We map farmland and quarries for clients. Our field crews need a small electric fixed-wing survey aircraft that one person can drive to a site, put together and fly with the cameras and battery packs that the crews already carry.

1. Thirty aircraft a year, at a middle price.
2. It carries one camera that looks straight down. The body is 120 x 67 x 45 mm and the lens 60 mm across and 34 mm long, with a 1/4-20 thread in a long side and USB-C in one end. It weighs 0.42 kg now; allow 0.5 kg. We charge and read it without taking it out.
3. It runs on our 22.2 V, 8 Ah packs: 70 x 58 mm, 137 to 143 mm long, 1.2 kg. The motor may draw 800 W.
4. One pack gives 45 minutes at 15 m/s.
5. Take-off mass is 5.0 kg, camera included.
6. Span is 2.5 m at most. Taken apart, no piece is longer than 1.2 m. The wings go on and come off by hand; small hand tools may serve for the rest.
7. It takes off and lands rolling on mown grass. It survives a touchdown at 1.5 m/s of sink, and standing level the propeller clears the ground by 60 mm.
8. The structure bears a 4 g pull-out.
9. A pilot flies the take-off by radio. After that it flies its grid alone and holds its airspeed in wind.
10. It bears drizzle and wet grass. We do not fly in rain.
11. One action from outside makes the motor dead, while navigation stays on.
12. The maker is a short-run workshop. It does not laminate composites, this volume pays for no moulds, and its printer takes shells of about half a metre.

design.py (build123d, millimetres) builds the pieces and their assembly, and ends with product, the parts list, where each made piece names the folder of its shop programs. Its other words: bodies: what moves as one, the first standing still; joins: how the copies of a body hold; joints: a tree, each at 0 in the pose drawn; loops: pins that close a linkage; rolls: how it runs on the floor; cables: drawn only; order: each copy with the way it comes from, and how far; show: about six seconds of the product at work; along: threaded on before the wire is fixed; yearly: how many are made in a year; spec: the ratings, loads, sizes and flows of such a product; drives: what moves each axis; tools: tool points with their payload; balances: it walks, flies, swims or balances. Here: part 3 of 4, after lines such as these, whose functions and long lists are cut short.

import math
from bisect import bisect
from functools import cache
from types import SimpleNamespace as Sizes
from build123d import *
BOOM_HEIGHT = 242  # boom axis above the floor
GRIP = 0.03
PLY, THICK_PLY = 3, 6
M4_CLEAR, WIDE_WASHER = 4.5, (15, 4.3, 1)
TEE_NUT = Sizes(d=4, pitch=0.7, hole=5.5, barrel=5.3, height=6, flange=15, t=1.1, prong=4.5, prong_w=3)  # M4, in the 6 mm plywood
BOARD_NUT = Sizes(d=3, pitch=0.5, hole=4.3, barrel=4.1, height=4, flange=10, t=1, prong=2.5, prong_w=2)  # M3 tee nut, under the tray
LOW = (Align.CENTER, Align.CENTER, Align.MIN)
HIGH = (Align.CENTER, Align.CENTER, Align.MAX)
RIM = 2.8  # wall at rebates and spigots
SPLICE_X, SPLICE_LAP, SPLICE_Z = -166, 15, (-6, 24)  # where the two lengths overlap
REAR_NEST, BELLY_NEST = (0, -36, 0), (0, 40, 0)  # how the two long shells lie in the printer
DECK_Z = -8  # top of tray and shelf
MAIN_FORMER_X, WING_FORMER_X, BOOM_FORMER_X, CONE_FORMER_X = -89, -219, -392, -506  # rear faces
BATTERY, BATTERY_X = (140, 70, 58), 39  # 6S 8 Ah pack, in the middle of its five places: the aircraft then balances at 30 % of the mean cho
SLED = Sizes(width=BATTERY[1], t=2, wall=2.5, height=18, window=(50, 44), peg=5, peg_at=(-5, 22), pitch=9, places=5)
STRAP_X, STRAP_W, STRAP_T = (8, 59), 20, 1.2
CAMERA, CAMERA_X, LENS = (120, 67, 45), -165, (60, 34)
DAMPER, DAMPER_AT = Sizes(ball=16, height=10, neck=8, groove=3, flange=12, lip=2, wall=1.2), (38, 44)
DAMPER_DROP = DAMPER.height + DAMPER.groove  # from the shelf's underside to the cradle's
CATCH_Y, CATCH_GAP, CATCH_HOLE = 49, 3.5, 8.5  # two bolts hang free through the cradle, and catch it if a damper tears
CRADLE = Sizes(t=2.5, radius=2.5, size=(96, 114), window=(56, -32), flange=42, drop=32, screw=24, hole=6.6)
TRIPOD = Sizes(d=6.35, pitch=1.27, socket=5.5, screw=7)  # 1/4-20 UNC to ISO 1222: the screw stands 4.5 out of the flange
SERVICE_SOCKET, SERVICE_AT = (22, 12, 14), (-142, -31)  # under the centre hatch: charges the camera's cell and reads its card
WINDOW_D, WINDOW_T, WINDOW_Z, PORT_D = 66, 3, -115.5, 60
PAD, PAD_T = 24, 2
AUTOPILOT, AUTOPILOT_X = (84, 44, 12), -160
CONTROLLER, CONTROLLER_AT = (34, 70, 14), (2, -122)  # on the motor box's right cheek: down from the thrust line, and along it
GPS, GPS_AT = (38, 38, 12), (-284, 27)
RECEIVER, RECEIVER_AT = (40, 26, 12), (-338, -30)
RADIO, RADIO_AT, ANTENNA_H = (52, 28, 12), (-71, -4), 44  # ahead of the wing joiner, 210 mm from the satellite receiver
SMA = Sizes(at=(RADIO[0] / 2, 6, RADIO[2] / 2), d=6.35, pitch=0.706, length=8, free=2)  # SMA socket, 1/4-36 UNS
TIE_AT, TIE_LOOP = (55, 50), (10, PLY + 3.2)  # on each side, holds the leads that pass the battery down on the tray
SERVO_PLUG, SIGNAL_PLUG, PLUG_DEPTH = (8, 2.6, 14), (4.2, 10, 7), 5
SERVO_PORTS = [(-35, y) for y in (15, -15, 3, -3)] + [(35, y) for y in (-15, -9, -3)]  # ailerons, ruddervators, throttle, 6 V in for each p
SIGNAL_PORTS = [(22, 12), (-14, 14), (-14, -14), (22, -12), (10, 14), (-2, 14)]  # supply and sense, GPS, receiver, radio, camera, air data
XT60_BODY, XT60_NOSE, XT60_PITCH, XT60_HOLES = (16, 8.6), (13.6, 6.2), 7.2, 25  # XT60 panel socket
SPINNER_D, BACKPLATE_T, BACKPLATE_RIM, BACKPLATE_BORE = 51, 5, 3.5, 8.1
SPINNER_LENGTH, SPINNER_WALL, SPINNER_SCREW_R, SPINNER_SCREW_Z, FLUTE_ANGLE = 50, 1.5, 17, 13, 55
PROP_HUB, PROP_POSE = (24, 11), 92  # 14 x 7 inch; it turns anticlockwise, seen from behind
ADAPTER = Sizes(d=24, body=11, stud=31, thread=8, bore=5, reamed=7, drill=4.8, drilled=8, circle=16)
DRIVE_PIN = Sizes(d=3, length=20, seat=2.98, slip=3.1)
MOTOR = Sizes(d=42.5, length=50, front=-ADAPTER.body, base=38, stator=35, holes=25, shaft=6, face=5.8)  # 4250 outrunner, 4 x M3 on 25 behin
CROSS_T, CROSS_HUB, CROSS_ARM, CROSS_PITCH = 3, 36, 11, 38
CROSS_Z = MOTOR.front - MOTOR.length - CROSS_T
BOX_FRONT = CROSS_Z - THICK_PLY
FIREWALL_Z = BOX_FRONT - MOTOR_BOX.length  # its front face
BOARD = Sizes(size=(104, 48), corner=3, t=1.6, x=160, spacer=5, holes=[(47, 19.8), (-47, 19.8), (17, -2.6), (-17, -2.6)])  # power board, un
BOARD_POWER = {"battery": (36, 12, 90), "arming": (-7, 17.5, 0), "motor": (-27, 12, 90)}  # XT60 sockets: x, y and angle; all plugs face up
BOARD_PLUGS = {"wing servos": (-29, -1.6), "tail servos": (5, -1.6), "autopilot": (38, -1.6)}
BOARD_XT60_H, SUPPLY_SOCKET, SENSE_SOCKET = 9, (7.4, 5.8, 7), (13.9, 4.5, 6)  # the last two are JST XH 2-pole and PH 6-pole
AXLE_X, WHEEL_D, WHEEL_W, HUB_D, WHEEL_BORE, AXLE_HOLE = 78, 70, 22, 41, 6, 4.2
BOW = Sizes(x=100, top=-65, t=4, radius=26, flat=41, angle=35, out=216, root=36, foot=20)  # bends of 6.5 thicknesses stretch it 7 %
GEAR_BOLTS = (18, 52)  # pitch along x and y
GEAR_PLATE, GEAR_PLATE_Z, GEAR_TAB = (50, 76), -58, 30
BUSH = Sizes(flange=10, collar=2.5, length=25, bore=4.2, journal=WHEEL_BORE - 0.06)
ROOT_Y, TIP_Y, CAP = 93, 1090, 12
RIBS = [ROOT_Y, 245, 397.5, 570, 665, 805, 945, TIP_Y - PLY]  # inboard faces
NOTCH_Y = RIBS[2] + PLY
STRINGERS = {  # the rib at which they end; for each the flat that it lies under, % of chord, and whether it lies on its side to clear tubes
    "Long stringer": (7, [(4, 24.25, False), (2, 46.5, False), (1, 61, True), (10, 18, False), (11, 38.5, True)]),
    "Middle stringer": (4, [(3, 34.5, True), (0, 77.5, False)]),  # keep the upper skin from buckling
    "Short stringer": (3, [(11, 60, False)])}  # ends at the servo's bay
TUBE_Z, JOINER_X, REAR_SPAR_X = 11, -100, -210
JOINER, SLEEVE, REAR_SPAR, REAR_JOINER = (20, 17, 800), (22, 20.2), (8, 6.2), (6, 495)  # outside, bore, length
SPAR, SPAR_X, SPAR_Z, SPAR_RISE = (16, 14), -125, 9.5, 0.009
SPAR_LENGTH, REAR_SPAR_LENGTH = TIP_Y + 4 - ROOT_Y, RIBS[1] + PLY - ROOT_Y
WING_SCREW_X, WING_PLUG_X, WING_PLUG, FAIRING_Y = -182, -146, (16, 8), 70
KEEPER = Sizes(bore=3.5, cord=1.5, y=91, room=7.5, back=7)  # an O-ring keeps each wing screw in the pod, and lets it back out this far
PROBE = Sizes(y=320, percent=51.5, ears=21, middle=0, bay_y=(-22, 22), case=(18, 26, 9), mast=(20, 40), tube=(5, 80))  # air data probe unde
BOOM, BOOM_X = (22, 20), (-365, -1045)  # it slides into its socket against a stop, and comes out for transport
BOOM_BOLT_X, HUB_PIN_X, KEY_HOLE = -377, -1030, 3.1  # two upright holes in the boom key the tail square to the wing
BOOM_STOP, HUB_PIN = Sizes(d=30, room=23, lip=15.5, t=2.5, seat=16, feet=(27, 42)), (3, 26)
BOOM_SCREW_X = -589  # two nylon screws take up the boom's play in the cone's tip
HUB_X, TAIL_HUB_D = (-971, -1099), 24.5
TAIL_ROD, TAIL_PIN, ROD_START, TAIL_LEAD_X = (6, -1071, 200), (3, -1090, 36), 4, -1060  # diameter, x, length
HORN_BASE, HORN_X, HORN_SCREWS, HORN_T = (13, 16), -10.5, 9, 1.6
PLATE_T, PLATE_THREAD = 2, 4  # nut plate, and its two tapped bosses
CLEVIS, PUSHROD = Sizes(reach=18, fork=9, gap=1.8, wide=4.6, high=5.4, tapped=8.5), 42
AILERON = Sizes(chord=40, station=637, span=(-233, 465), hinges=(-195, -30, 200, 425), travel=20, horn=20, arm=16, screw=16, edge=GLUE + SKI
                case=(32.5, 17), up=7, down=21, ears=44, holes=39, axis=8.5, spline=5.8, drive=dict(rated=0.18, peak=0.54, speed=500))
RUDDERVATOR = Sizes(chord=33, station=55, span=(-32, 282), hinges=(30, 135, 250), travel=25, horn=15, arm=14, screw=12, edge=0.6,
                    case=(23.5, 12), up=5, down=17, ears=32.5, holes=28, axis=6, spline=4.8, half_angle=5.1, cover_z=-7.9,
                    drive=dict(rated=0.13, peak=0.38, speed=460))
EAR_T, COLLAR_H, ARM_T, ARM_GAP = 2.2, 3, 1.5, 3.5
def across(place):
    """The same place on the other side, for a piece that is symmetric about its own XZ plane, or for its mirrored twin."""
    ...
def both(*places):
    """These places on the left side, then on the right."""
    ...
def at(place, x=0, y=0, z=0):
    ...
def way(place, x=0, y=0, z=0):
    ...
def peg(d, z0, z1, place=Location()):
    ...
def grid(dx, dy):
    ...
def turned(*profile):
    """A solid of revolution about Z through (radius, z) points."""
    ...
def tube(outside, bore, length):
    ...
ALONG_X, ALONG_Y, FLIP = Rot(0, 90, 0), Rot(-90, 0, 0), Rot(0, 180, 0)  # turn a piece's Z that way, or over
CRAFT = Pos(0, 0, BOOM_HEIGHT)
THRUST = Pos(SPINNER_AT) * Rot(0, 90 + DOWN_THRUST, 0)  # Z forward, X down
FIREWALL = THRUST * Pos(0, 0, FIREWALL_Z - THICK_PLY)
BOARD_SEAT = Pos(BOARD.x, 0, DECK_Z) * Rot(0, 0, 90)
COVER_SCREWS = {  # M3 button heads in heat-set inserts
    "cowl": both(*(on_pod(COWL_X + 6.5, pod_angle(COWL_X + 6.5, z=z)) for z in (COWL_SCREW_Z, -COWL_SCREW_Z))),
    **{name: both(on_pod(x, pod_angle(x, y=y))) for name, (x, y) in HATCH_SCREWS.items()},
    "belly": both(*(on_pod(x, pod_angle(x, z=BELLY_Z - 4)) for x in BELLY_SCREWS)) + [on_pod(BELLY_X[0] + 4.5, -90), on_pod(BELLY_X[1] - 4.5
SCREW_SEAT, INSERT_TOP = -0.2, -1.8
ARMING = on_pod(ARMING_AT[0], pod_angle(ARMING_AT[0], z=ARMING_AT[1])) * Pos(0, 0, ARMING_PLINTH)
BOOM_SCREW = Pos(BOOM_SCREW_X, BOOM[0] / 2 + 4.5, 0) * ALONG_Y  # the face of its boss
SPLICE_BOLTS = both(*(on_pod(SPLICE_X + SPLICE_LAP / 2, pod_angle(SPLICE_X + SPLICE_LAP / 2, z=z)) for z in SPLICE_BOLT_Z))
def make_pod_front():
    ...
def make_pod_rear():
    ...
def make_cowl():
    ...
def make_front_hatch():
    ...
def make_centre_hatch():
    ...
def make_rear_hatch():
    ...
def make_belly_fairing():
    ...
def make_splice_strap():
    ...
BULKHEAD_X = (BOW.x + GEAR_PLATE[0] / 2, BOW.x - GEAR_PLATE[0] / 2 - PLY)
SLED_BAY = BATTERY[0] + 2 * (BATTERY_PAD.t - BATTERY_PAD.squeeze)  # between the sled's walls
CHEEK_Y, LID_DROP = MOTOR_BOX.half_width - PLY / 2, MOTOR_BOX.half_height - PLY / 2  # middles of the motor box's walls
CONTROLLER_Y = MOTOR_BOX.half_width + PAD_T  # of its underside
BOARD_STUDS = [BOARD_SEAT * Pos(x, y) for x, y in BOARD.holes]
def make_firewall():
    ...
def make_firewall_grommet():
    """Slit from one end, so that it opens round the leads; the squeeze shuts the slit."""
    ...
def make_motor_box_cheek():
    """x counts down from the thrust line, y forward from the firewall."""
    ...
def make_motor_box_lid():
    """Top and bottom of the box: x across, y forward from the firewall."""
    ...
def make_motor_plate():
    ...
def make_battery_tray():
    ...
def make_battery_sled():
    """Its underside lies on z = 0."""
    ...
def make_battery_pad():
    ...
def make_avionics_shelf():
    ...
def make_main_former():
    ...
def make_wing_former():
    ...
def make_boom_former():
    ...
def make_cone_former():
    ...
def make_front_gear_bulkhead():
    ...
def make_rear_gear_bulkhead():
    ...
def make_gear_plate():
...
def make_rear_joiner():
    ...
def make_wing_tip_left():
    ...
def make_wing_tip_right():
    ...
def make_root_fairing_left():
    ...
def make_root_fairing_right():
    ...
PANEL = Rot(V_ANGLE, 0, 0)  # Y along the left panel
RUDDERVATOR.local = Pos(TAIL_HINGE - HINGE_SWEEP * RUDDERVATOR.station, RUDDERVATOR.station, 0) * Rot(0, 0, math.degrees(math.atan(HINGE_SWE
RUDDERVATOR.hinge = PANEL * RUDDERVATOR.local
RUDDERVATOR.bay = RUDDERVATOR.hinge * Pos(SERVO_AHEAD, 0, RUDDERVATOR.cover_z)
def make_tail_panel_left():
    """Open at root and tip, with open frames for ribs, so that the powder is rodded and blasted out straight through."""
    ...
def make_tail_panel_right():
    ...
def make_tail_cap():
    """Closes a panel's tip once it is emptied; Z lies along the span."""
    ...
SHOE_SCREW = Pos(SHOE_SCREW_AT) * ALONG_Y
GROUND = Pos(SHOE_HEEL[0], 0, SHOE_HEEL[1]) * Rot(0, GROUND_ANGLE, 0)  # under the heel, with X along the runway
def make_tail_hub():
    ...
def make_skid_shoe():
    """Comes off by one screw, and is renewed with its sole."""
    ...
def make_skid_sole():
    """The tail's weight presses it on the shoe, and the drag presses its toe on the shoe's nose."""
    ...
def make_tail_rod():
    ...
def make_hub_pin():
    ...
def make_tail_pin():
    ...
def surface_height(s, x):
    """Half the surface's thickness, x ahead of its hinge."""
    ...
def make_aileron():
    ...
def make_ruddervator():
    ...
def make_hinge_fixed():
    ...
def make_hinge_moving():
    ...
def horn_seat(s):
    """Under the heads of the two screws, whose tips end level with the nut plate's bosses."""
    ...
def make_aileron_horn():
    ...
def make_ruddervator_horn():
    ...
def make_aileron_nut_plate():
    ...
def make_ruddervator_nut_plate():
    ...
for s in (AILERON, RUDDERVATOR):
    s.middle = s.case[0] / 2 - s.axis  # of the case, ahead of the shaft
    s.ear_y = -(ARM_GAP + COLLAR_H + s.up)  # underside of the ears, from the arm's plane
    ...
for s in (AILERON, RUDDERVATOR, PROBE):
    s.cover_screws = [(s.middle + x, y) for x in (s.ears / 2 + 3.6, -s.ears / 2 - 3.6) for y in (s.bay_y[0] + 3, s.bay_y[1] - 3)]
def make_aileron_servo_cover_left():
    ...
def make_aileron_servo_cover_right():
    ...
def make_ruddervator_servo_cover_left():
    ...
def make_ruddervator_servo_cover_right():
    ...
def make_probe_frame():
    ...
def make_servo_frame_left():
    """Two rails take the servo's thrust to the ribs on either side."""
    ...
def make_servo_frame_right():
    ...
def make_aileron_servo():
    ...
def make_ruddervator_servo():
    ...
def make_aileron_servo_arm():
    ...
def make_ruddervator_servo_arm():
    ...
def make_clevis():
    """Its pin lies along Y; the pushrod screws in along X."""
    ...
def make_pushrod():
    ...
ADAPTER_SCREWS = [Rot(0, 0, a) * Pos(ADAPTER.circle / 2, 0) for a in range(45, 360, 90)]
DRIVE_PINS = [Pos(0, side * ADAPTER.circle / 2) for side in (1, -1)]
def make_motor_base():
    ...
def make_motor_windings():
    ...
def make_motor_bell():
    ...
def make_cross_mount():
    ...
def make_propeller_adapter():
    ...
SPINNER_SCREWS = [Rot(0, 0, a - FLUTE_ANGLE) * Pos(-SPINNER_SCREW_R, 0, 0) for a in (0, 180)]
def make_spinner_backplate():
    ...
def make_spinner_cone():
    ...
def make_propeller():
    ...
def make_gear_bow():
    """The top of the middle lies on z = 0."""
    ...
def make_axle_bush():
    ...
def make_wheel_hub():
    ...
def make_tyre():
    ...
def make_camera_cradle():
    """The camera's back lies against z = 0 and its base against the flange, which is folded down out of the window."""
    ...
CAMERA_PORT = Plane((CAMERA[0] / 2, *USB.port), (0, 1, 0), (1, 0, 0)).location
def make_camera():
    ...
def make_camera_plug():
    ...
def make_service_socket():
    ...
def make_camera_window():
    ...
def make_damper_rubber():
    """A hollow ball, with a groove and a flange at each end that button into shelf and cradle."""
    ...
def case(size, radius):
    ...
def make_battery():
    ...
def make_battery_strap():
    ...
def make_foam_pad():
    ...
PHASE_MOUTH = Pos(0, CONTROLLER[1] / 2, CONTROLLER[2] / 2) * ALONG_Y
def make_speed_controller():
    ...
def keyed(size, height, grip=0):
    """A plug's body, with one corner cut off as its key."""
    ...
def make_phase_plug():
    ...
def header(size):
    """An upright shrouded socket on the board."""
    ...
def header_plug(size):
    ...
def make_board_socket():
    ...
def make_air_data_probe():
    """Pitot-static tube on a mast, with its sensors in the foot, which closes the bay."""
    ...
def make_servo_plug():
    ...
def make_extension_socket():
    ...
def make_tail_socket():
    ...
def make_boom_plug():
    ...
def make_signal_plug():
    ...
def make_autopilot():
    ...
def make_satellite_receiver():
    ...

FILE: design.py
def make_control_receiver():
    return case(RECEIVER, 2)


def make_telemetry_radio():
    with BuildPart() as radio:
        add(case(RADIO, 2))
        add(peg(SMA.d, 0, SMA.length, Pos(SMA.at) * ALONG_X))
    return radio.part


def make_telemetry_antenna():
    """Its nut lies along X; the whip stands upright inside the pod, which is clear to radio."""
    with BuildPart() as antenna:
        add(peg(9, SMA.free, 15, ALONG_X))
        add(Pos(15, 0) * turned((0, -5), (4.8, -5), (4.8, 6), (3.5, ANTENNA_H - 1), (2.5, ANTENNA_H), (0, ANTENNA_H)))
        add(peg(SMA.d, 0, SMA.length, ALONG_X), mode=Mode.SUBTRACT)
    return antenna.part


def cable_tie(width, height):
    with BuildPart() as tie:
        with BuildSketch(Plane.YZ):
            RectangleRounded(width + 2, height + 2, 1)
            with Locations((0, height / 2 + 2)):
                Rectangle(4.5, 4)  # ratchet head
            Rectangle(width, height, mode=Mode.SUBTRACT)
        extrude(amount=1.25, both=True)
    return tie.part


def make_cable_tie():
    return cable_tie(*TIE_LOOP)


def make_controller_tie():
    return cable_tie(CONTROLLER[0], CONTROLLER[2] + PAD_T + PLY)


def make_power_board():
    with BuildPart() as board:
        with BuildSketch():
            RectangleRounded(*BOARD.size, BOARD.corner)
            with Locations(*BOARD.holes):
                Circle(1.6, mode=Mode.SUBTRACT)
            with Locations(*[Location((x, y), angle) for x, y, angle in BOARD_POWER.values()]):
                with GridLocations(XT60_PITCH, 0, 2, 1):
                    Circle(2.25, mode=Mode.SUBTRACT)
        extrude(amount=BOARD.t)
    return board.part


def make_power_socket():
    with BuildPart() as socket:
        with BuildSketch():
            RectangleRounded(XT60_HOLES + 7, 12, 3)
            with GridLocations(XT60_HOLES, 0, 2, 1):
                Circle(1.25, mode=Mode.SUBTRACT)
        extrude(amount=2)
        Box(*XT60_BODY, 10, align=HIGH)
        with Locations((0, 0, -10)):
            with GridLocations(XT60_PITCH, 0, 2, 1):
                Cylinder(2.1, 4, align=HIGH)  # solder cups
        with Locations((0, 0, -6)):
            add(keyed(XT60_NOSE, 8), mode=Mode.SUBTRACT)
    return socket.part


def make_battery_plug():
    with BuildPart() as plug:
        with Locations((0, 0, -8)):
            add(keyed(XT60_NOSE, 8, GRIP))
        add(case((*XT60_BODY, 12), 2))
    return plug.part


def make_arming_plug():
    with BuildPart() as plug:
        add(make_battery_plug())
        with BuildSketch(Plane.XY.offset(11)):
            with Locations((4.6, 0)):
                Circle(2.1)
        revolve(axis=Axis((0, 0, 11), (0, -1, 0)), revolution_arc=180)  # the bridge, which is also its handle
    return plug.part


def make_wing_socket():
    with BuildPart() as socket:
        Box(*WING_PLUG, 12, align=HIGH)
        with Locations((0, 0, -6.2)):
            add(keyed((12.2, 5.2), 7), mode=Mode.SUBTRACT)
    return socket.part


def make_wing_plug():
    with BuildPart() as plug:
        Box(*WING_PLUG, THICK_PLY + 2, align=LOW)
        with Locations((0, 0, -6)):
            add(keyed((11.4, 4.4), 6))
    return plug.part


# ================================================================ standard parts

def screw(d, length, head, height, crown, socket=0, tip=None):
    """crown: width of the head's top. socket: across its flats, or 0 for a cross recess. tip: length of a tapping screw's point."""
    r, point = d / 2, (0.2, tip) if tip else (0.38 * d, 0.12 * d)
    edge = {True: 0.9, False: 0.25 if socket else 0.5}[crown > 0.85 * head] * height
    with BuildPart() as bolt:
        add(turned((0, -length), (point[0], -length), (r, point[1] - length), (r, 0), (head / 2, 0), (head / 2, edge),
                   (0.2 * crown + 0.3 * head, (edge + 2 * height) / 3), (crown / 2, height), (0, height)))
        with BuildSketch(Plane.XY.offset(height)):
            if socket:
                RegularPolygon(socket / 2, 6, major_radius=False)
            else:
                Rectangle(0.5 * head, 0.12 * head)
                Rectangle(0.12 * head, 0.5 * head)
        extrude(amount=-0.55 * height, mode=Mode.SUBTRACT)
    return bolt.part


def cap_screw(d, length):
    head, socket = {3: (5.5, 2.5), 4: (7, 3)}[d]
    return screw(d, length, head, d, 0.9 * head, socket)


def button_screw(d, length):
    return screw(d, length, 1.9 * d, 0.55 * d, 0.85 * d, d / 2 + 0.5)


def pan_screw(length, d=2):
    head = {2: 4, 3: 5.6, 4: 8}[d]
    return screw(d, length, head, 0.8 * d, 0.6 * head)


def tapping_screw(d, length):
    return screw(d, length, 1.9 * d, 0.83 * d, 1.25 * d, tip=0.8 * d)


def nut(d, flats, height, collar=0):
    with BuildPart() as body:
        with BuildSketch():
            RegularPolygon(flats / 2, 6, major_radius=False)
        extrude(amount=height)
        if collar:
            Cylinder(0.46 * flats, height + collar, align=LOW)
        Cylinder(d / 2, 4 * height, mode=Mode.SUBTRACT)
    return body.part


def make_insert():
    return turned((1.5, 0), (2, 0), (2, -4), (1.5, -4))


def make_drive_pin():
    r, length = DRIVE_PIN.d / 2, DRIVE_PIN.length
    return turned((0, 0), (r - 0.3, 0), (r, 0.3), (r, length - 0.3), (r - 0.3, length), (0, length))


def make_keeper_ring():
    with BuildPart() as ring:
        Torus((KEEPER.bore + KEEPER.cord) / 2, KEEPER.cord / 2)
    return ring.part


def thumb_screw(d, length, collar):
    return turned((0, -length), (0.38 * d, -length), (d / 2, 0.5 - length), (d / 2, 0), (4.5, 0), (4.5, collar), (8, collar), (8, collar + 3), (7.5, collar + 3.5), (0, collar + 3.5))


def tee_nut(n):
    """The flange's underside lies on z = 0; barrel and prongs go into the wood."""
    r = n.flange / 2
    with BuildPart() as gap:  # where a prong was cut out of the flange
        with BuildSketch():
            with Locations((0, n.t / 2)):
                Polygon((r - n.prong_w, 0), (r + 1.5, 0), (r, n.prong), align=None)
        extrude(amount=n.t)
    with BuildPart() as prong:
        with BuildSketch(Plane.XZ):
            Polygon((r - n.prong_w, n.t), (r - 0.3, n.t), (r - 0.3, 0), (r - 0.8, -n.prong), (r - n.prong_w, 0), align=None)
        extrude(amount=n.t / 2, both=True)
    with BuildPart() as tee:
        Cylinder(r, n.t, align=LOW)
        with PolarLocations(0, 4, 45):
            add(gap.part, mode=Mode.SUBTRACT)
            add(prong.part)
        add(peg(n.barrel, n.t - n.height, n.t))
        Cylinder(n.d / 2, 3 * n.height, mode=Mode.SUBTRACT)
    return tee.part


def make_tee_nut():
    return tee_nut(TEE_NUT)


def make_board_nut():
    return tee_nut(BOARD_NUT)


# ================================================================ places

def former(x):
    return Plane.YZ.offset(x).location


def rib_places(y, thickness=PLY):
    return [Plane.XZ.offset(-y - thickness).location, Plane.XZ.offset(y).location]


def spanwise(x, y, z=TUBE_Z):
    return Pos(x, y, z) * ALONG_Y


for s in (AILERON, RUDDERVATOR):
    s.hinge_points = both(*(s.hinge * Pos(0, y, 0) for y in s.hinges))
    s.horn_screws = both(*(s.hinge * Pos(HORN_X, side * HORN_SCREWS / 2, horn_seat(s)) * FLIP for side in (1, -1)))
    s.arms = both(Plane(s.shaft.position, way(s.hinge, z=-1), way(s.hinge, y=1)).location)
    s.ear_screws = both(*(s.servo * Pos(s.middle + side * s.holes / 2, 0, EAR_T) for side in (1, -1)))
    s.bay_screws = both(*(s.bay * Pos(x, y, 0) * FLIP for x, y in s.cover_screws))
    s.clevis_pins = both(*(place * spanwise(0, CLEVIS.wide / 2, 0) for place in s.clevises))
    s.locknuts = both(*(place * Pos(CLEVIS.reach, 0, 0) * ALONG_X for place in s.clevises))
    s.pushrods = both(s.rod * Pos((s.link + PUSHROD) / 2, 0, 0) * ALONG_X)

STRINGER_PLACES = {name: both(*(stringer_place(*run) for run in runs)) for name, (_, runs) in STRINGERS.items()}
PLUGGED = Pos(0, 0, -PLUG_DEPTH)
PROBE_PLUG = PROBE.bay * Pos(0, 0, PROBE.case[2]) * PLUGGED
ROTOR = THRUST * Rot(0, 0, PROP_POSE)
MOTOR_SEAT = THRUST * Pos(0, 0, CROSS_Z + CROSS_T)
MOUNT_HOLES = [THRUST * Pos(x, y, BOX_FRONT) for x, y in grid(CROSS_PITCH, CROSS_PITCH)]
CHEEKS = [THRUST * Pos(0, side * CHEEK_Y + PLY / 2, FIREWALL_Z) * Rot(90, 0, 0) for side in (1, -1)]
LIDS = [THRUST * former(side * LID_DROP - PLY / 2) * Pos(0, FIREWALL_Z) for side in (-1, 1)]
CONTROLLER_SEAT = THRUST * Pos(CONTROLLER_AT[0], -CONTROLLER_Y, CONTROLLER_AT[1]) * Rot(90, 0, 0)
BOARD_TOP = BOARD_SEAT * Pos(0, 0, BOARD.spacer + BOARD.t)
BOARD_SOCKETS = {name: BOARD_TOP * Pos(x, y) * Rot(0, 0, angle) for name, (x, y, angle) in BOARD_POWER.items()}
POWER_PLUGS = {name: place * Pos(0, 0, BOARD_XT60_H) for name, place in BOARD_SOCKETS.items()}
*SUPPLY_HEADERS, SENSE_HEADER = (BOARD_TOP * Pos(x, y) for x, y in BOARD_PLUGS.values())
BATTERY_SEAT = Pos(BATTERY_X, 0, DECK_Z + SLED.t)
BATTERY_PADS = [BATTERY_SEAT * Rot(0, 0, a) * former(-SLED_BAY / 2) * Pos(0, SLED.height / 2 + 1) for a in (0, 180)]
SERVICE_SEAT = Pos(*SERVICE_AT, DECK_Z)
RADIO_SEAT = Pos(*RADIO_AT, DECK_Z + PAD_T) * Rot(0, 0, 90)
GEAR_HOLES = [Pos(BOW.x + x, y) for x, y in grid(*GEAR_BOLTS)]
AXLE = spanwise(AXLE_X, BOW.out, WHEEL_D / 2 - BOOM_HEIGHT)
WHEELS = both(AXLE * Pos(0, 0, (BUSH.collar + BUSH.length) / 2))
DAMPERS = [Pos(CAMERA_X + x, y, DECK_Z - PLY - DAMPER.height / 2) for x, y in grid(2 * DAMPER_AT[0], 2 * DAMPER_AT[1])]
CATCHES = both(Pos(CAMERA_X, CATCH_Y, DECK_Z))
CATCH_DROP = PLY + DAMPER_DROP + CATCH_GAP  # to the top of the catch washer
CAMERA_BACK = Pos(CAMERA_X, 0, DECK_Z - PLY - DAMPER_DROP)
PADS = [Pos(x, y, DECK_Z) for x, y in ((AUTOPILOT_X + 28, 0), (AUTOPILOT_X - 28, 0), GPS_AT, RECEIVER_AT, RADIO_AT)] + [CONTROLLER_SEAT * Pos(0, y, -PAD_T) for y in (18, -18)]
PADDED_Z = DECK_Z + PAD_T
PORT_FLOOR = Pos(AUTOPILOT_X, 0, PADDED_Z + AUTOPILOT[2] - PLUG_DEPTH)
ALL_COVER_SCREWS = [place for group in COVER_SCREWS.values() for place in group]

if __name__ == "__main__":
    def fitted(piece, places):
        return [CRAFT * place * piece for place in places]

    assembly = Compound(children=[
        CRAFT * make_pod_front(),  # Pod front-1
        CRAFT * Rot(*REAR_NEST).inverse() * make_pod_rear(),  # Pod rear-1

        CRAFT * make_cowl(),  # Cowl-1
        CRAFT * make_front_hatch(),  # Front hatch-1
        CRAFT * make_centre_hatch(),  # Centre hatch-1
        CRAFT * make_rear_hatch(),  # Rear hatch-1
        CRAFT * Rot(*BELLY_NEST).inverse() * make_belly_fairing(),  # Belly fairing-1
        CRAFT * make_root_fairing_left(),  # Root fairing left-1
        CRAFT * make_root_fairing_right(),  # Root fairing right-1
        *fitted(make_splice_strap(), [Pos(SPLICE_X, 0) * Rot(0, 0, a) * former(0) for a in (0, 180)]),  # Splice strap
        *fitted(button_screw(3, 10), SPLICE_BOLTS),  # Splice bolt
        *fitted(tube(7, 3.2, 0.5), [p * Pos(0, 0, -RIM) * FLIP for p in SPLICE_BOLTS]),  # Splice washer
        *fitted(nut(3, 5.5, 2.4, 1.6), [p * Pos(0, 0, -RIM - 0.5) * FLIP for p in SPLICE_BOLTS]),  # Splice nut
        *fitted(make_insert(), [p * Pos(0, 0, INSERT_TOP) for p in ALL_COVER_SCREWS]),  # Insert
        *fitted(button_screw(3, 6), [p * Pos(0, 0, SCREW_SEAT) for p in ALL_COVER_SCREWS]),  # Cover screw

        CRAFT * FIREWALL * make_firewall(),  # Firewall-1
        CRAFT * Pos(0, 0, DECK_Z - PLY) * make_battery_tray(),  # Battery tray-1
        CRAFT * Pos(0, 0, DECK_Z - PLY) * make_avionics_shelf(),  # Avionics shelf-1
        CRAFT * former(MAIN_FORMER_X) * make_main_former(),  # Main former-1
        CRAFT * former(WING_FORMER_X) * make_wing_former(),  # Wing former-1
        CRAFT * former(BOOM_FORMER_X) * make_boom_former(),  # Boom former-1
        CRAFT * former(CONE_FORMER_X) * make_cone_former(),  # Cone former-1
        CRAFT * former(BULKHEAD_X[0]) * make_front_gear_bulkhead(),  # Front gear bulkhead-1
        CRAFT * former(BULKHEAD_X[1]) * make_rear_gear_bulkhead(),  # Rear gear bulkhead-1
        CRAFT * Pos(BOW.x, 0, GEAR_PLATE_Z) * make_gear_plate(),  # Gear plate-1
        CRAFT * spanwise(JOINER_X, 0.5 - ROOT_Y) * make_pod_sleeve(),  # Pod sleeve-1
        CRAFT * spanwise(REAR_SPAR_X, 0.5 - ROOT_Y) * make_rear_sleeve(),  # Rear sleeve-1
        CRAFT * spanwise(JOINER_X, -JOINER[2] / 2) * make_wing_joiner(),  # Wing joiner-1
        CRAFT * spanwise(REAR_SPAR_X, -REAR_JOINER[1] / 2) * make_rear_joiner(),  # Rear joiner-1
        *fitted(thumb_screw(4, 30, 4), both(spanwise(WING_SCREW_X, FAIRING_Y) * FLIP)),  # Wing screw
        *fitted(make_keeper_ring(), both(spanwise(WING_SCREW_X, KEEPER.y))),  # Keeper ring

        CRAFT * make_upper_skin_left(),  # Upper skin left-1
        CRAFT * make_upper_skin_right(),  # Upper skin right-1
        CRAFT * make_lower_skin_left(),  # Lower skin left-1
        CRAFT * make_lower_skin_right(),  # Lower skin right-1
        CRAFT * make_wing_tip_left(),  # Wing tip left-1
        CRAFT * make_wing_tip_right(),  # Wing tip right-1
        *fitted(make_leading_edge(), both(LEADING * spanwise(0, 0.55, 0))),  # Leading edge
        *fitted(make_trailing_edge(), both(TRAILING * spanwise(0, ROOT_Y - AILERON.station + 0.3, 0))),  # Trailing edge
        *fitted(make_false_spar(), both(AILERON.hinge * spanwise(0, FALSE_SPAR_START, 0))),  # False spar
        *fitted(make_long_stringer(), STRINGER_PLACES["Long stringer"]),  # Long stringer
        *fitted(make_middle_stringer(), STRINGER_PLACES["Middle stringer"]),  # Middle stringer
        *fitted(make_short_stringer(), STRINGER_PLACES["Short stringer"]),  # Short stringer
        *fitted(make_main_spar(), both(SPAR_PLACE)),  # Main spar
        *fitted(make_rear_spar(), both(spanwise(REAR_SPAR_X, ROOT_Y))),  # Rear spar
        *fitted(make_wing_sleeve(), both(spanwise(JOINER_X, ROOT_Y))),  # Wing sleeve
        *fitted(make_root_rib(), rib_places(RIBS[0], THICK_PLY)),  # Root rib
        *fitted(make_inner_rib(), rib_places(RIBS[1])),  # Inner rib
        *fitted(make_sleeve_rib(), rib_places(RIBS[2])),  # Sleeve rib
        *fitted(make_inner_servo_rib(), rib_places(RIBS[3])),  # Inner servo rib
        *fitted(make_outer_servo_rib(), rib_places(RIBS[4])),  # Outer servo rib
        *fitted(make_middle_rib(), rib_places(RIBS[5])),  # Middle rib
        *fitted(make_outer_rib(), rib_places(RIBS[6])),  # Outer rib
        *fitted(make_tip_rib(), rib_places(RIBS[7])),  # Tip rib
        *fitted(make_joiner_stop(), both(spanwise(JOINER_X, NOTCH_Y))),  # Joiner stop
        *fitted(make_rear_joiner_stop(), both(spanwise(REAR_SPAR_X, ROOT_Y + REAR_SPAR_LENGTH))),  # Rear joiner stop
        *fitted(make_tee_nut(), both(spanwise(WING_SCREW_X, ROOT_Y + THICK_PLY))),  # Root nut
        *fitted(make_wing_plug(), both(spanwise(WING_PLUG_X, ROOT_Y))),  # Wing plug
        *fitted(make_wing_socket(), both(spanwise(WING_PLUG_X, ROOT_Y))),  # Wing socket
        CRAFT * PROBE.bay * make_probe_frame(),  # Probe frame-1
        CRAFT * PROBE.bay * make_air_data_probe(),  # Air data probe-1
        CRAFT * PROBE_PLUG * make_signal_plug(),  # Probe plug-1
        *fitted(tapping_screw(2.2, 6.5), [PROBE.bay * Pos(x, y) * FLIP for x, y in PROBE.cover_screws]),  # Probe screw

        *fitted(make_aileron(), both(AILERON.hinge * spanwise(0, AILERON.span[0], 0))),  # Aileron
        *fitted(make_hinge_fixed(), AILERON.hinge_points),  # Aileron hinge fork
        *fitted(make_hinge_moving(), AILERON.hinge_points),  # Aileron hinge eye
        *fitted(make_aileron_horn(), both(AILERON.hinge)),  # Aileron horn
        *fitted(make_aileron_nut_plate(), both(AILERON.hinge)),  # Aileron nut plate
        *fitted(pan_screw(AILERON.screw), AILERON.horn_screws),  # Aileron horn screw
        *fitted(make_aileron_servo(), both(AILERON.servo)),  # Aileron servo
        *fitted(make_aileron_servo_arm(), AILERON.arms),  # Aileron servo arm
        *fitted(tapping_screw(2.2, 9.5), AILERON.ear_screws),  # Aileron servo screw
        CRAFT * AILERON.bay * make_servo_frame_left(),  # Servo frame left-1
        CRAFT * across(AILERON.bay) * make_servo_frame_right(),  # Servo frame right-1
        CRAFT * AILERON.bay * make_aileron_servo_cover_left(),  # Aileron servo cover left-1
        CRAFT * across(AILERON.bay) * make_aileron_servo_cover_right(),  # Aileron servo cover right-1
        *fitted(tapping_screw(2.2, 6.5), AILERON.bay_screws),  # Aileron cover screw
        *fitted(make_extension_socket(), [*both(AILERON.socket), *both(RUDDERVATOR.socket)]),  # Extension socket
        *fitted(make_servo_plug(), both(AILERON.socket * PLUGGED)),  # Aileron plug
        *fitted(make_pushrod(), AILERON.pushrods),  # Aileron pushrod
        *fitted(make_clevis(), both(*AILERON.clevises)),  # Aileron clevis
        *fitted(pan_screw(5), AILERON.clevis_pins),  # Aileron clevis pin
        *fitted(nut(2, 4, 1.6), AILERON.locknuts),  # Aileron locknut

        CRAFT * Pos(SOCKET_X, 0, 0) * ALONG_X * make_boom_socket(),  # Boom socket-1
        CRAFT * make_boom_stop(),  # Boom stop-1
        CRAFT * Pos(BOOM_X[1], 0, 0) * ALONG_X * make_boom(),  # Boom-1
        CRAFT * Pos(BOOM_BOLT_X, 0, BOOM_STOP.seat) * cap_screw(3, 40),  # Boom bolt-1
        CRAFT * Pos(BOOM_BOLT_X, 0, -BOOM_STOP.seat) * FLIP * nut(3, 5.5, 2.4, 1.6),  # Boom nut-1
        *fitted(make_insert(), both(BOOM_SCREW)),  # Boom insert
        *fitted(pan_screw(5, 3), both(spanwise(BOOM_SCREW_X, BOOM[0] / 2 + 5, 0))),  # Boom screw
        CRAFT * former(BOOM_X[0]) * make_boom_bung(),  # Boom bung-1
        CRAFT * TAIL_MOUTH * make_tail_socket(),  # Tail socket-1
        CRAFT * TAIL_MOUTH * make_boom_plug(),  # Boom plug-1
        CRAFT * make_tail_hub(),  # Tail hub-1
        CRAFT * make_skid_shoe(),  # Skid shoe-1
        CRAFT * GROUND * make_skid_sole(),  # Skid sole-1
        CRAFT * SHOE_SCREW * tapping_screw(2.2, 6.5),  # Shoe screw-1
        CRAFT * Pos(HUB_PIN_X, 0, TAIL_HUB_D / 2 - HUB_PIN[1]) * make_hub_pin(),  # Hub pin-1
        CRAFT * PANEL * make_tail_panel_left(),  # Tail panel left-1
        CRAFT * across(PANEL) * make_tail_panel_right(),  # Tail panel right-1
        *fitted(make_tail_cap(), both(PANEL * ALONG_Y)),  # Tail cap
        *fitted(make_tail_rod(), both(PANEL * spanwise(TAIL_ROD[1], ROD_START, 0))),  # Tail rod
        *fitted(make_tail_pin(), both(PANEL * spanwise(TAIL_PIN[1], ROD_START, 0))),  # Tail pin

        *fitted(make_ruddervator(), both(RUDDERVATOR.hinge * spanwise(0, RUDDERVATOR.span[0], 0))),  # Ruddervator
        *fitted(make_hinge_fixed(), RUDDERVATOR.hinge_points),  # Ruddervator hinge fork
        *fitted(make_hinge_moving(), RUDDERVATOR.hinge_points),  # Ruddervator hinge eye
        *fitted(make_ruddervator_horn(), both(RUDDERVATOR.hinge)),  # Ruddervator horn
        *fitted(make_ruddervator_nut_plate(), both(RUDDERVATOR.hinge)),  # Ruddervator nut plate
        *fitted(pan_screw(RUDDERVATOR.screw), RUDDERVATOR.horn_screws),  # Ruddervator horn screw
        *fitted(make_ruddervator_servo(), both(RUDDERVATOR.servo)),  # Ruddervator servo
        *fitted(make_ruddervator_servo_arm(), RUDDERVATOR.arms),  # Ruddervator servo arm
        *fitted(tapping_screw(2.2, 9.5), RUDDERVATOR.ear_screws),  # Ruddervator servo screw
        CRAFT * RUDDERVATOR.bay * make_ruddervator_servo_cover_left(),  # Ruddervator servo cover left-1
        CRAFT * across(RUDDERVATOR.bay) * make_ruddervator_servo_cover_right(),  # Ruddervator servo cover right-1
        *fitted(tapping_screw(2.2, 6.5), RUDDERVATOR.bay_screws),  # Ruddervator cover screw
        *fitted(make_servo_plug(), both(RUDDERVATOR.socket * PLUGGED)),  # Ruddervator plug
        *fitted(make_pushrod(), RUDDERVATOR.pushrods),  # Ruddervator pushrod
        *fitted(make_clevis(), both(*RUDDERVATOR.clevises)),  # Ruddervator clevis
        *fitted(pan_screw(5), RUDDERVATOR.clevis_pins),  # Ruddervator clevis pin
        *fitted(nut(2, 4, 1.6), RUDDERVATOR.locknuts),  # Ruddervator locknut

        *fitted(make_motor_box_cheek(), CHEEKS),  # Motor box cheek
        *fitted(make_motor_box_lid(), LIDS),  # Motor box lid
        CRAFT * THRUST * Pos(0, 0, BOX_FRONT) * make_motor_plate(),  # Motor plate-1
        *fitted(make_tee_nut(), [p * FLIP for p in MOUNT_HOLES]),  # Firewall nut
        CRAFT * THRUST * Pos(0, 0, CROSS_Z) * make_cross_mount(),  # Cross mount-1
        *fitted(cap_screw(4, 10), [p * Pos(0, 0, THICK_PLY + CROSS_T) for p in MOUNT_HOLES]),  # Mount screw
        CRAFT * MOTOR_SEAT * make_motor_base(),  # Motor base-1
        CRAFT * MOTOR_SEAT * make_motor_windings(),  # Motor stator-1
        CRAFT * MOTOR_SEAT * Rot(0, 0, PROP_POSE) * make_motor_bell(),  # Motor bell-1
        *fitted(cap_screw(3, 8), [MOTOR_SEAT * Rot(0, 0, a) * Pos(MOTOR.holes / 2, 0, -CROSS_T) * FLIP for a in range(0, 360, 90)]),  # Motor screw
        CRAFT * ROTOR * make_propeller_adapter(),  # Propeller adapter-1
        *fitted(cap_screw(3, 16), [ROTOR * p for p in ADAPTER_SCREWS]),  # Adapter screw
        *fitted(make_drive_pin(), [ROTOR * p * Pos(0, 0, -ADAPTER.body) for p in DRIVE_PINS]),  # Drive pin
        CRAFT * ROTOR * make_spinner_backplate(),  # Spinner backplate-1
        CRAFT * ROTOR * Pos(0, 0, BACKPLATE_T) * make_propeller(),  # Propeller-1
        CRAFT * ROTOR * Pos(0, 0, BACKPLATE_T + PROP_HUB[1]) * tube(16, 8.4, 1.6),  # Propeller washer-1
        CRAFT * ROTOR * Pos(0, 0, BACKPLATE_T + PROP_HUB[1] + 1.6) * nut(8, 13, 6.8, 2.4),  # Propeller nut-1
        CRAFT * ROTOR * make_spinner_cone(),  # Spinner cone-1
        *fitted(cap_screw(3, 12), [ROTOR * p * Pos(0, 0, SPINNER_SCREW_Z) for p in SPINNER_SCREWS]),  # Spinner screw

        CRAFT * Pos(BOW.x, 0, BOW.top) * make_gear_bow(),  # Gear bow-1
        *fitted(make_tee_nut(), [p * Pos(0, 0, GEAR_PLATE_Z + THICK_PLY) for p in GEAR_HOLES]),  # Gear nut
        *fitted(button_screw(4, 20), [p * Pos(0, 0, BOW.top - BOW.t) * FLIP for p in GEAR_HOLES]),  # Gear bolt
        *fitted(make_axle_bush(), both(AXLE)),  # Axle bush
        *fitted(make_wheel_hub(), WHEELS),  # Wheel hub
        *fitted(make_tyre(), WHEELS),  # Tyre
        *fitted(tube(9, 4.3, 0.8), both(AXLE * Pos(0, 0, BUSH.length))),  # Axle washer
        *fitted(cap_screw(4, 40), both(AXLE * Pos(0, 0, BUSH.length + 0.8))),  # Axle
        *fitted(tube(*WIDE_WASHER), both(AXLE * Pos(0, 0, -BOW.t) * FLIP)),  # Foot washer
        *fitted(nut(4, 7, 3.2, 1.8), both(AXLE * Pos(0, 0, -BOW.t - WIDE_WASHER[2]) * FLIP)),  # Axle nut

        *fitted(make_damper_rubber(), DAMPERS),  # Damper rubber
        *fitted(pan_screw(30, 4), CATCHES),  # Catch bolt
        *fitted(nut(4, 7, 3.2, 1.8), [p * Pos(0, 0, -z) * FLIP for z in (PLY, CATCH_DROP + WIDE_WASHER[2]) for p in CATCHES]),  # Catch nut
        *fitted(tube(*WIDE_WASHER), [p * Pos(0, 0, -CATCH_DROP) * FLIP for p in CATCHES]),  # Catch washer
        CRAFT * CAMERA_BACK * make_camera_cradle(),  # Camera cradle-1
        CRAFT * CAMERA_BACK * make_camera(),  # Camera-1
        CRAFT * CAMERA_BACK * spanwise(0, CAMERA[1] / 2 + CRADLE.t, -CRADLE.screw) * thumb_screw(TRIPOD.d, TRIPOD.screw, 2),  # Camera screw-1
        CRAFT * Pos(CAMERA_X, 0, WINDOW_Z) * make_camera_window(),  # Camera window-1
        CRAFT * CAMERA_BACK * CAMERA_PORT * make_camera_plug(),  # Camera plug-1
        CRAFT * SERVICE_SEAT * make_service_socket(),  # Service socket-1

        CRAFT * Pos(BATTERY_X, 0, DECK_Z) * make_battery_sled(),  # Battery sled-1
        *fitted(make_battery_pad(), BATTERY_PADS),  # Battery pad
        CRAFT * BATTERY_SEAT * make_battery(),  # Battery-1
        *fitted(make_battery_strap(), [Pos(x, 0, DECK_Z) for x in STRAP_X]),  # Battery strap
        CRAFT * ARMING * make_power_socket(),  # Power socket-1
        *fitted(tapping_screw(2.2, 6.5), [ARMING * Pos(side * XT60_HOLES / 2, 0, 2) for side in (1, -1)]),  # Socket screw
        CRAFT * ARMING * Pos(0, 0, 2) * make_arming_plug(),  # Arming plug-1
        CRAFT * BOARD_SEAT * Pos(0, 0, BOARD.spacer) * make_power_board(),  # Power board-1
        *fitted(tube(6, 3.2, BOARD.spacer), BOARD_STUDS),  # Board spacer
        *fitted(tube(7, 3.2, 0.5), [BOARD_TOP * Pos(x, y) for x, y in BOARD.holes]),  # Board washer
        *fitted(button_screw(3, 12), [BOARD_TOP * Pos(x, y, 0.5) for x, y in BOARD.holes]),  # Board screw
        *fitted(make_board_nut(), [p * Pos(0, 0, -PLY) * FLIP for p in BOARD_STUDS]),  # Board nut
        *fitted(make_board_socket(), BOARD_SOCKETS.values()),  # Board socket
        CRAFT * POWER_PLUGS["battery"] * make_battery_plug(),  # Battery plug-1
        *fitted(make_battery_plug(), [POWER_PLUGS["arming"], POWER_PLUGS["motor"]]),  # Lead plug
        *fitted(header(SUPPLY_SOCKET), SUPPLY_HEADERS),  # Supply socket
        *fitted(header_plug(SUPPLY_SOCKET), [p * Pos(0, 0, SUPPLY_SOCKET[2]) * PLUGGED for p in SUPPLY_HEADERS]),  # Supply plug
        CRAFT * SENSE_HEADER * header(SENSE_SOCKET),  # Sense socket-1
        CRAFT * SENSE_HEADER * Pos(0, 0, SENSE_SOCKET[2]) * PLUGGED * header_plug(SENSE_SOCKET),  # Sense plug-1
        *fitted(make_foam_pad(), PADS),  # Foam pad
        CRAFT * CONTROLLER_SEAT * make_speed_controller(),  # Speed controller-1
        CRAFT * CONTROLLER_SEAT * PHASE_MOUTH * make_phase_plug(),  # Phase plug-1
        CRAFT * FIREWALL * Pos(CONTROLLER_AT[0], -CONTROLLER_Y - CONTROLLER[2] / 2) * make_firewall_grommet(),  # Firewall grommet-1
        CRAFT * CONTROLLER_SEAT * Pos(0, 0, (CONTROLLER[2] - PAD_T - PLY) / 2) * Rot(0, 0, 90) * make_controller_tie(),  # Controller tie-1
        CRAFT * Pos(AUTOPILOT_X, 0, PADDED_Z) * make_autopilot(),  # Autopilot-1
        CRAFT * Pos(*GPS_AT, PADDED_Z) * make_satellite_receiver(),  # Satellite receiver-1
        CRAFT * Pos(*RECEIVER_AT, PADDED_Z) * make_control_receiver(),  # Control receiver-1
        CRAFT * RADIO_SEAT * make_telemetry_radio(),  # Telemetry radio-1
        CRAFT * RADIO_SEAT * Pos(SMA.at) * make_telemetry_antenna(),  # Telemetry antenna-1
        *fitted(make_cable_tie(), both(Pos(*TIE_AT, DECK_Z - PLY + TIE_LOOP[1] / 2))),  # Cable tie
        *fitted(make_servo_plug(), [PORT_FLOOR * Pos(x, y) for x, y in SERVO_PORTS]),  # Servo plug
        *fitted(make_signal_plug(), [PORT_FLOOR * Pos(x, y) for x, y in SIGNAL_PORTS]),  # Signal plug
    ])


# ================================================================ product

SIDES = ((0, "left"), (1, "right"))
AFT, FORE, UP, DOWN, OUT, IN = (Vector(v) for v in ((-1, 0, 0), (1, 0, 0), (0, 0, 1), (0, 0, -1), (0, 1, 0), (0, -1, 0)))
AHEAD = way(THRUST, z=1)
SURFACES = {"Aileron": AILERON, "Ruddervator": RUDDERVATOR}
RIB_NAMES = ["Root rib", "Inner rib", "Sleeve rib", "Inner servo rib", "Outer servo rib", "Middle rib", "Outer rib", "Tip rib"]
GREY, DARK = "#b4c0ca paint", "#3a434b paint"


def vector(v, side=0):
    """A vector of the left side, as it is on that side."""
    return [round(v.X, 5), round(-v.Y if side else v.Y, 5), round(v.Z, 5)]


def spot(point, side=0):
    return vector(CRAFT.position + Vector(point), side)


def one(name, side=0):
    return f"{name}-{side + 1}"


def some(name, count, side=0):
    """The copies of one side, or of the next lot of that many."""
    return [f"{name}-{side * count + k + 1}" for k in range(count)]


def handed(*names):
    return [f"{name} {hand}" for name in names for _, hand in SIDES]


def made(material, finish, *names):
    return {name: {"folder": name.lower().replace(" ", "_"), "material": material, "finish": finish} for name in names}


def bought(what, material, finish, grams=None, *threads, **more):
    return {"bought": what, "material": material, "finish": finish, **({"grams": grams} if grams else {}), **({"threads": list(threads)} if threads else {}), **more}


def thread(male, d, pitch, start, end):
    return {"male": male, "d": d, "pitch": pitch, "from": list(start), "to": list(end)}


def carbon(outside, bore, length, work=""):
    name = f"carbon fibre tube {outside} x {bore} x {length:.0f}" if bore else f"carbon fibre rod {outside} x {length:.0f}"
    return bought(name + work, "carbon fibre", "#23282c plastic", round(1.55e-3 * math.pi / 4 * (outside ** 2 - bore ** 2) * length, 1))


def sleeve(length):
    return bought(f"mandrel-wound GFRP sleeve {SLEEVE[0]} x {SLEEVE[1]} x {length:.0f}", "GFRP", "#c9c7a4 plastic", round(0.11 * length))


def bought_tee_nut(n, grams):
    return bought(f"tee nut M{n.d} x {n.height}, four prongs, steel", "mild steel", "zinc steel", grams, thread(False, n.d, n.pitch, (0, 0, n.t - n.height), (0, 0, n.t)))


def control_pieces(kind, servo, grams):
    s, hinge = SURFACES[kind], "pinned hinge point 3 x 28, nylon"
    top = surface_height(s, HORN_X)
    return {
        f"{kind} servo": bought(servo, "PA6-GF30", "black plastic", grams - 2),
        f"{kind} servo arm": bought(servo, "PA6-GF30", "white plastic", 2),
        f"{kind} hinge fork": bought(hinge, "PA6", "#c8d0d6 plastic"),
        f"{kind} hinge eye": bought(hinge, "PA6", "#c8d0d6 plastic"),
        f"{kind} horn": bought(f"control horn {s.horn} mm, nylon", "PA6", "white plastic"),
        f"{kind} nut plate": bought(f"nut plate for a {s.horn} mm control horn, 2 x M2", "PA6", "white plastic", None,
                                    *(thread(False, 2, 0.4, (HORN_X, y, top), (HORN_X, y, top + PLATE_THREAD)) for y in (HORN_SCREWS / 2, -HORN_SCREWS / 2))),
        f"{kind} clevis": bought("clevis M2 with screw pin, nylon", "PA6", "black plastic", None, thread(False, 2, 0.4, (CLEVIS.reach - CLEVIS.tapped, 0, 0), (CLEVIS.reach, 0, 0)),
                                 thread(False, 2, 0.4, (0, -CLEVIS.wide / 2, 0), (0, CLEVIS.wide / 2, 0))),
        f"{kind} clevis pin": {"bought": "ISO7045 M2x5"},
        f"{kind} locknut": {"bought": "ISO4032 M2"},
        f"{kind} pushrod": {"bought": f"ROD M2x{PUSHROD}"},
        f"{kind} horn screw": {"bought": f"ISO7045 M2x{s.screw}"},
        f"{kind} servo screw": {"bought": "TAPPING 2.2x9.5"},
        f"{kind} cover screw": {"bought": "TAPPING 2.2x6.5"}}


OUTRUNNER = "brushless outrunner motor 4250, 370 KV, 22.2 V 800 W, shaft 5"
WHEEL = f"aircraft wheel {WHEEL_D} x {WHEEL_W}, foam rubber tyre on a nylon hub, bore {WHEEL_BORE}"
M4_TEE_NUT = bought_tee_nut(TEE_NUT, 1.8)
PIECES = {
    "Cowl": {**made("PA12", GREY, "Cowl")["Cowl"], "inside": "black paint"},
    **made("PA12", GREY, "Pod front", "Pod rear", "Front hatch", "Rear hatch", "Belly fairing", "Tail hub", "Tail cap",
           *handed("Wing tip", "Tail panel", "Aileron servo cover", "Ruddervator servo cover")),
    **made("PA12", DARK, "Centre hatch", *handed("Root fairing")),
    **made("PA12", "#d8212c paint", "Spinner cone"),
    **made("PA12", "#8d979e plastic", "Skid shoe", "Splice strap", "Boom stop", "Boom bung", "Battery sled", "Probe frame", *handed("Servo frame")),
    **made("plywood", GREY, *handed("Upper skin", "Lower skin")),
    **made("spruce", GREY, "Leading edge", "False spar", "Aileron", "Ruddervator"),
    **made("spruce", "spruce", "Trailing edge", *STRINGERS),
    **made("plywood", "plywood", "Firewall", "Battery tray", "Avionics shelf", "Main former", "Wing former", "Boom former", "Cone former",
           "Front gear bulkhead", "Rear gear bulkhead", "Gear plate", "Motor box cheek", "Motor box lid", "Motor plate",
           "Joiner stop", "Rear joiner stop", *RIB_NAMES),
    **made("aluminium 6061-T6", "aluminium", "Boom socket", "Cross mount", "Propeller adapter", "Spinner backplate"),
    **made("aluminium 7075-T6", "#4b555c paint", "Gear bow"),
    **made("aluminium 5052-H32", "aluminium", "Camera cradle"),
    **made("brass C360", "brass", "Axle bush"),
    **made("stainless steel 304", "steel", "Skid sole"),
    **made("foam", "black foam", "Foam pad", "Battery pad", "Firewall grommet"),
    **made("FR4", "green", "Power board"),
    "Boom": carbon(*BOOM, BOOM_X[0] - BOOM_X[1], f", cut and cross-drilled twice {KEY_HOLE}"),
    "Main spar": carbon(*SPAR, SPAR_LENGTH),
    "Rear spar": carbon(*REAR_SPAR, REAR_SPAR_LENGTH),
    "Rear sleeve": carbon(*REAR_SPAR, 2 * ROOT_Y - 1),
    "Wing joiner": carbon(*JOINER),
    "Rear joiner": carbon(REAR_JOINER[0], 0, REAR_JOINER[1]),
    "Tail rod": carbon(TAIL_ROD[0], TAIL_ROD[0] - 2, TAIL_ROD[2]),
    "Tail pin": carbon(TAIL_PIN[0], 0, TAIL_PIN[2]),
    "Hub pin": carbon(HUB_PIN[0], 0, HUB_PIN[1]),
    "Pod sleeve": sleeve(2 * ROOT_Y - 1),
    "Wing sleeve": sleeve(NOTCH_Y - ROOT_Y),
    **control_pieces("Aileron", "digital servo 32 g, metal gears, 6 V, 0.54 N m", 32),
    **control_pieces("Ruddervator", "digital servo 16 g, metal gears, 6 V, 0.38 N m", 16),
    "Motor base": bought(OUTRUNNER, "aluminium", "black anodised aluminium", 35, *(
        thread(False, 3, 0.5, (x, y, 0), (x, y, 7)) for x, y in ((MOTOR.holes / 2, 0), (0, MOTOR.holes / 2), (-MOTOR.holes / 2, 0), (0, -MOTOR.holes / 2)))),
    "Motor stator": bought(OUTRUNNER, "copper", "copper", 105),
    "Motor bell": bought(OUTRUNNER, "steel", "black anodised aluminium", 85, *(thread(False, 3, 0.5, at(p, z=MOTOR.length - MOTOR.face), at(p, z=MOTOR.length)) for p in ADAPTER_SCREWS)),

    "Propeller": bought(f"propeller 14 x 7 inch, left-hand, glass-filled nylon, bore 8, two pin holes on {ADAPTER.circle}", "PA6-GF30", "#555c60 plastic", 24),
    "Propeller nut": bought("nylon insert lock nut M8 left-hand, steel", "mild steel", "zinc steel", 5, thread(False, ADAPTER.thread, 1.25, (0, 0, 0), (0, 0, 9.2))),
    "Wheel hub": bought(WHEEL, "PA6", "#70777c plastic", 12),
    "Tyre": bought(WHEEL, "rubber", "black rubber", 22),
    "Damper rubber": bought(f"hollow silicone damper ball {DAMPER.ball} x {DAMPER.height} for holes of {DAMPER.neck}, 1.5 N/mm", "silicone", "#3d6fb4 rubber", 1.2),
    "Camera": bought("mapping camera 24 MP with 20 mm lens and its own cell, charged and read through USB-C", "ABS", "black plastic", 420,
                     thread(False, TRIPOD.d, TRIPOD.pitch, (0, CAMERA[1] / 2 - TRIPOD.socket, -CRADLE.screw), (0, CAMERA[1] / 2, -CRADLE.screw))),
    "Camera screw": bought(f"knurled camera screw 1/4-20 x {TRIPOD.screw} with nylon locking patch", "stainless steel 304", "steel", None,
                           thread(True, TRIPOD.d, TRIPOD.pitch, (0, 0, 0), (0, 0, -TRIPOD.screw))),
    "Camera plug": bought("USB-C plug of an extension lead, 5 V 3 A", "PVC", "black plastic", 3),
    "Service socket": bought("upright USB-C socket of an extension lead, 5 V 3 A", "PVC", "black plastic", 4),
    "Camera window": bought(f"optical glass window {WINDOW_D} x {WINDOW_T}", "glass", "clear"),
    "Wing screw": bought("knurled thumb screw M4 x 30 with nylon locking patch", "stainless steel 304", "steel", None, thread(True, 4, 0.7, (0, 0, 0), (0, 0, -30))),
    **dict.fromkeys(("Catch washer", "Foot washer"), bought(f"wide washer M4 x {WIDE_WASHER[0]} x {WIDE_WASHER[2]}, steel", "mild steel", "zinc steel")),
    "Boom screw": bought("pan head screw M3 x 5, nylon", "PA6", "white plastic", 0.1, thread(True, 3, 0.5, (0, 0, 0), (0, 0, -5))),
    "Root nut": M4_TEE_NUT, "Firewall nut": M4_TEE_NUT, "Gear nut": M4_TEE_NUT, "Board nut": bought_tee_nut(BOARD_NUT, 0.7),
    "Battery": bought("lithium polymer battery 6S 22.2 V 8 Ah 15 C with protection board and thermistor", "lithium polymer", "#2c4f9e plastic", 1200),
    "Battery strap": bought(f"hook-and-loop strap {STRAP_W} x 300", "webbing", "black", 6, flexible=True),
    "Power socket": bought("XT60 panel socket, 60 A", "PA6", "#f0c419 plastic", 7),
    "Board socket": bought("XT60 upright board socket, 60 A", "PA6", "#f0c419 plastic", 4),
    **dict.fromkeys(("Battery plug", "Lead plug"), bought("XT60 plug, 60 A", "PA6", "#f0c419 plastic", 5)),
    "Phase plug": bought("MR60 3-pole motor plug, keyed, 60 A", "PA6", "#f0c419 plastic", 5),
    "Supply socket": bought("2-pole JST XH header, 3 A", "PA6", "white plastic", 0.3),
    "Supply plug": bought("2-pole JST XH plug, 3 A", "PA6", "white plastic", 0.2),
    "Sense socket": bought("6-pole JST PH header, 2 A", "PA6", "white plastic", 0.4),
    "Sense plug": bought("6-pole JST PH plug, 2 A", "PA6", "white plastic", 0.3),
    "Arming plug": bought("XT60 arming plug with bridge, 60 A", "PA6", "#c0281e plastic", 8),
    "Wing socket": bought("8-pole wing socket, keyed, 5 A", "PA6", "#2f7d43 plastic", 2),
    "Wing plug": bought("8-pole wing plug, keyed, 5 A", "PA6", "#2f7d43 plastic", 2),
    **dict.fromkeys(("Servo plug", "Aileron plug", "Ruddervator plug"), bought("3-pole servo plug, keyed, 3 A", "PA6", "black plastic", 0.6)),
    "Tail socket": bought("6-pole wire socket, 3 mm pitch, keyed, 5 A", "PA6", "black plastic", 2),
    "Boom plug": bought("6-pole wire plug with latch and grip, 3 mm pitch, keyed, 5 A", "PA6", "black plastic", 2),
    "Extension socket": bought("3-pole servo socket with latch, keyed, 3 A", "PA6", "black plastic", 0.8),
    **dict.fromkeys(("Signal plug", "Probe plug"), bought("6-pole JST GH plug, 1 A", "PA6", "white plastic", 0.3)),
    "Air data probe": bought("pitot-static probe on a mast, with airspeed sensor and barometer, 5 V", "ABS", "#8d979e plastic", 16),
    "Speed controller": bought("brushless speed controller 6S 60 A with heat sink and MR60 socket", "aluminium", "#a02525 anodised aluminium", 65),
    "Autopilot": bought("autopilot module 5 V 2.5 W: flight controller board with inertial sensors, barometer and two separate servo rails", "ABS", "#2b2f33 plastic", 40),
    "Satellite receiver": bought("GNSS receiver 5 V with patch antenna and compass", "ABS", "black plastic", 25),
    "Control receiver": bought("2.4 GHz control receiver 5 V with failsafe", "ABS", "black plastic", 12),
    "Telemetry radio": bought("900 MHz telemetry radio 5 V 1 W", "aluminium", "#46505a anodised aluminium", 24,
                              thread(True, SMA.d, SMA.pitch, SMA.at, Vector(SMA.at) + (SMA.length, 0, 0))),
    "Telemetry antenna": bought("900 MHz stub antenna, right-angle SMA plug", "ABS", "black plastic", 6, thread(False, SMA.d, SMA.pitch, (SMA.free, 0, 0), (SMA.length, 0, 0))),
    "Cable tie": bought("cable tie 2.5 x 100, nylon, 80 N", "PA6", "black plastic", 0.3, flexible=True),
    "Controller tie": bought("cable tie 2.5 x 160, nylon, 80 N", "PA6", "black plastic", 0.5, flexible=True),
    "Board spacer": bought(f"round spacer M3 x {BOARD.spacer}, bore 3.2, outside 6, nylon", "PA6", "white plastic"),
    **{name: {"bought": size, **({"finish": "zinc steel"} if name in ("Cover screw", "Axle", "Gear bolt") else {})} for name, size in {
        "Insert": "INSERT M3x4", "Cover screw": "ISO7380 M3x6", "Splice bolt": "ISO7380 M3x10", "Splice washer": "ISO7089 M3", "Splice nut": "ISO10511 M3",
        "Keeper ring": f"ORING {KEEPER.bore}x{KEEPER.cord}", "Probe screw": "TAPPING 2.2x6.5",
        "Boom insert": "INSERT M3x4", "Boom bolt": "ISO4762 M3x40", "Boom nut": "ISO10511 M3", "Shoe screw": "TAPPING 2.2x6.5",
        "Mount screw": "ISO4762 M4x10", "Motor screw": "ISO4762 M3x8", "Adapter screw": "ISO4762 M3x16", "Drive pin": f"ISO2338 {DRIVE_PIN.d}x{DRIVE_PIN.length}",
        "Propeller washer": "ISO7089 M8", "Spinner screw": "ISO4762 M3x12", "Gear bolt": "ISO7380 M4x20", "Axle": "ISO4762 M4x40", "Axle washer": "ISO7089 M4", "Axle nut": "ISO10511 M4",
        "Catch bolt": "ISO7045 M4x30", "Catch nut": "ISO10511 M4",
        "Socket screw": "TAPPING 2.2x6.5", "Board screw": "ISO7380 M3x12", "Board washer": "ISO7089 M3"}.items()}}

# ---- What moves. Each servo's arm drives its surface through a pushrod; a positive angle lifts the trailing edge.
# The surfaces' hinges carry no range of their own: the servos' throw gives them 20 and 25 degrees each way
# Wings, tail, hatches, cowl and belly fairing come off for transport and service, but count as airframe
BODIES = {"airframe": ["Pod front-1"],
          "propeller": ["Motor bell-1", "Propeller adapter-1", *some("Adapter screw", 4), *some("Drive pin", 2), "Spinner backplate-1", "Propeller-1", "Propeller washer-1",
                        "Propeller nut-1", "Spinner cone-1", *some("Spinner screw", 2)]}
JOINTS = [{"name": "propeller", "type": "hinge", "on": "airframe", "moves": "propeller", "at": spot(at(MOTOR_SEAT, z=MOTOR.length / 2)), "axis": vector(-AHEAD)}]
DRIVES = [{"joint": "propeller", "by": ["Motor stator-1", "Motor bell-1"], "rated": 0.6, "peak": 0.9, "speed": 8300 * 6}]
LOOPS = []
for side, hand in SIDES:
    BODIES[f"{hand} wheel"] = [one("Wheel hub", side), one("Tyre", side)]
    JOINTS.append({"name": f"{hand} wheel", "type": "hinge", "on": "airframe", "moves": f"{hand} wheel", "at": spot(WHEELS[side].position), "axis": [0, 1, 0]})
    for kind, s in SURFACES.items():
        name, axis = f"{hand} {kind.lower()}", [v * (-1 if side else 1) for v in vector(way(s.hinge, y=1), side)]
        throw = math.ceil(math.degrees(math.asin(s.horn / s.arm * math.sin(math.radians(s.travel)))))  # of the servo, for the surface's travel
        BODIES[name] = [one(kind, side), one(f"{kind} horn", side), one(f"{kind} nut plate", side), *some(f"{kind} horn screw", 2, side), *some(f"{kind} hinge eye", len(s.hinges), side)]
        BODIES[f"{name} arm"] = [one(f"{kind} servo arm", side)]
        BODIES[f"{name} rod"] = [one(f"{kind} pushrod", side), *(copy for part in ("clevis", "clevis pin", "locknut") for copy in some(f"{kind} {part}", 2, side))]
        JOINTS += [{"name": f"{name} servo", "type": "hinge", "on": "airframe", "moves": f"{name} arm", "at": spot(s.shaft.position, side), "axis": axis, "range": [-throw, throw]},
                   {"name": f"{name} rod", "type": "hinge", "on": f"{name} arm", "moves": f"{name} rod", "at": spot(s.arm_pin, side), "axis": axis},
                   {"name": name, "type": "hinge", "on": "airframe", "moves": name, "at": spot(s.hinge.position, side), "axis": axis}]
        LOOPS.append({"between": [f"{name} rod", name], "at": spot(s.horn_pin, side), "axis": axis})
        DRIVES.append({"joint": f"{name} servo", "by": [one(f"{kind} servo", side), one(f"{kind} servo arm", side)], **s.drive})


# ---- Joins

def glued(base, *others):
    return [[other, base, "glue"] for other in others]


INSERTS = [(f"Insert-{k + 1}", "Pod front-1" if place.position.X > SPLICE_X else "Pod rear-1", way(place, z=1)) for k, place in enumerate(ALL_COVER_SCREWS)]
INSERTS += [(insert, "Pod rear-1", way(place, z=1)) for insert, place in zip(some("Boom insert", 2), both(BOOM_SCREW))]
PAD_LOADS = ["Autopilot-1", "Autopilot-1", "Satellite receiver-1", "Control receiver-1", "Telemetry radio-1", "Speed controller-1", "Speed controller-1"]
PAD_SEATS = 4 * ["Avionics shelf-1"] + ["Battery tray-1"] + 2 * ["Motor box cheek-2"]
BOX_WALLS = some("Motor box cheek", 2) + some("Motor box lid", 2)
HEADERS = [*some("Board socket", 3), *some("Supply socket", 2), "Sense socket-1"]
HEADER_PLUGS = ["Battery plug-1", *some("Lead plug", 2), *some("Supply plug", 2), "Sense plug-1"]
# Glue is epoxy. Nylon faces are abraded and primed for it, and the frame is filleted into the shells through their openings once they are on
JOINS = [
    *glued("Gear plate-1", "Front gear bulkhead-1", "Rear gear bulkhead-1"),
    *glued("Battery tray-1", "Front gear bulkhead-1", "Rear gear bulkhead-1", "Firewall-1", "Main former-1", *some("Board nut", 4), *some("Board spacer", 4)),
    *glued("Battery sled-1", *some("Battery pad", 2)), ["Firewall grommet-1", "Firewall-1", "press"],
    *glued("Firewall-1", *BOX_WALLS), *glued("Motor plate-1", *BOX_WALLS, *some("Firewall nut", 4)), *(join for cheek in BOX_WALLS[:2] for join in glued(cheek, *BOX_WALLS[2:])),
    *glued("Avionics shelf-1", "Main former-1", "Wing former-1", "Boom former-1", "Service socket-1"),
    *glued("Boom socket-1", "Boom former-1", "Cone former-1"), *glued("Boom stop-1", "Boom socket-1", "Boom former-1", "Avionics shelf-1", "Boom nut-1"),
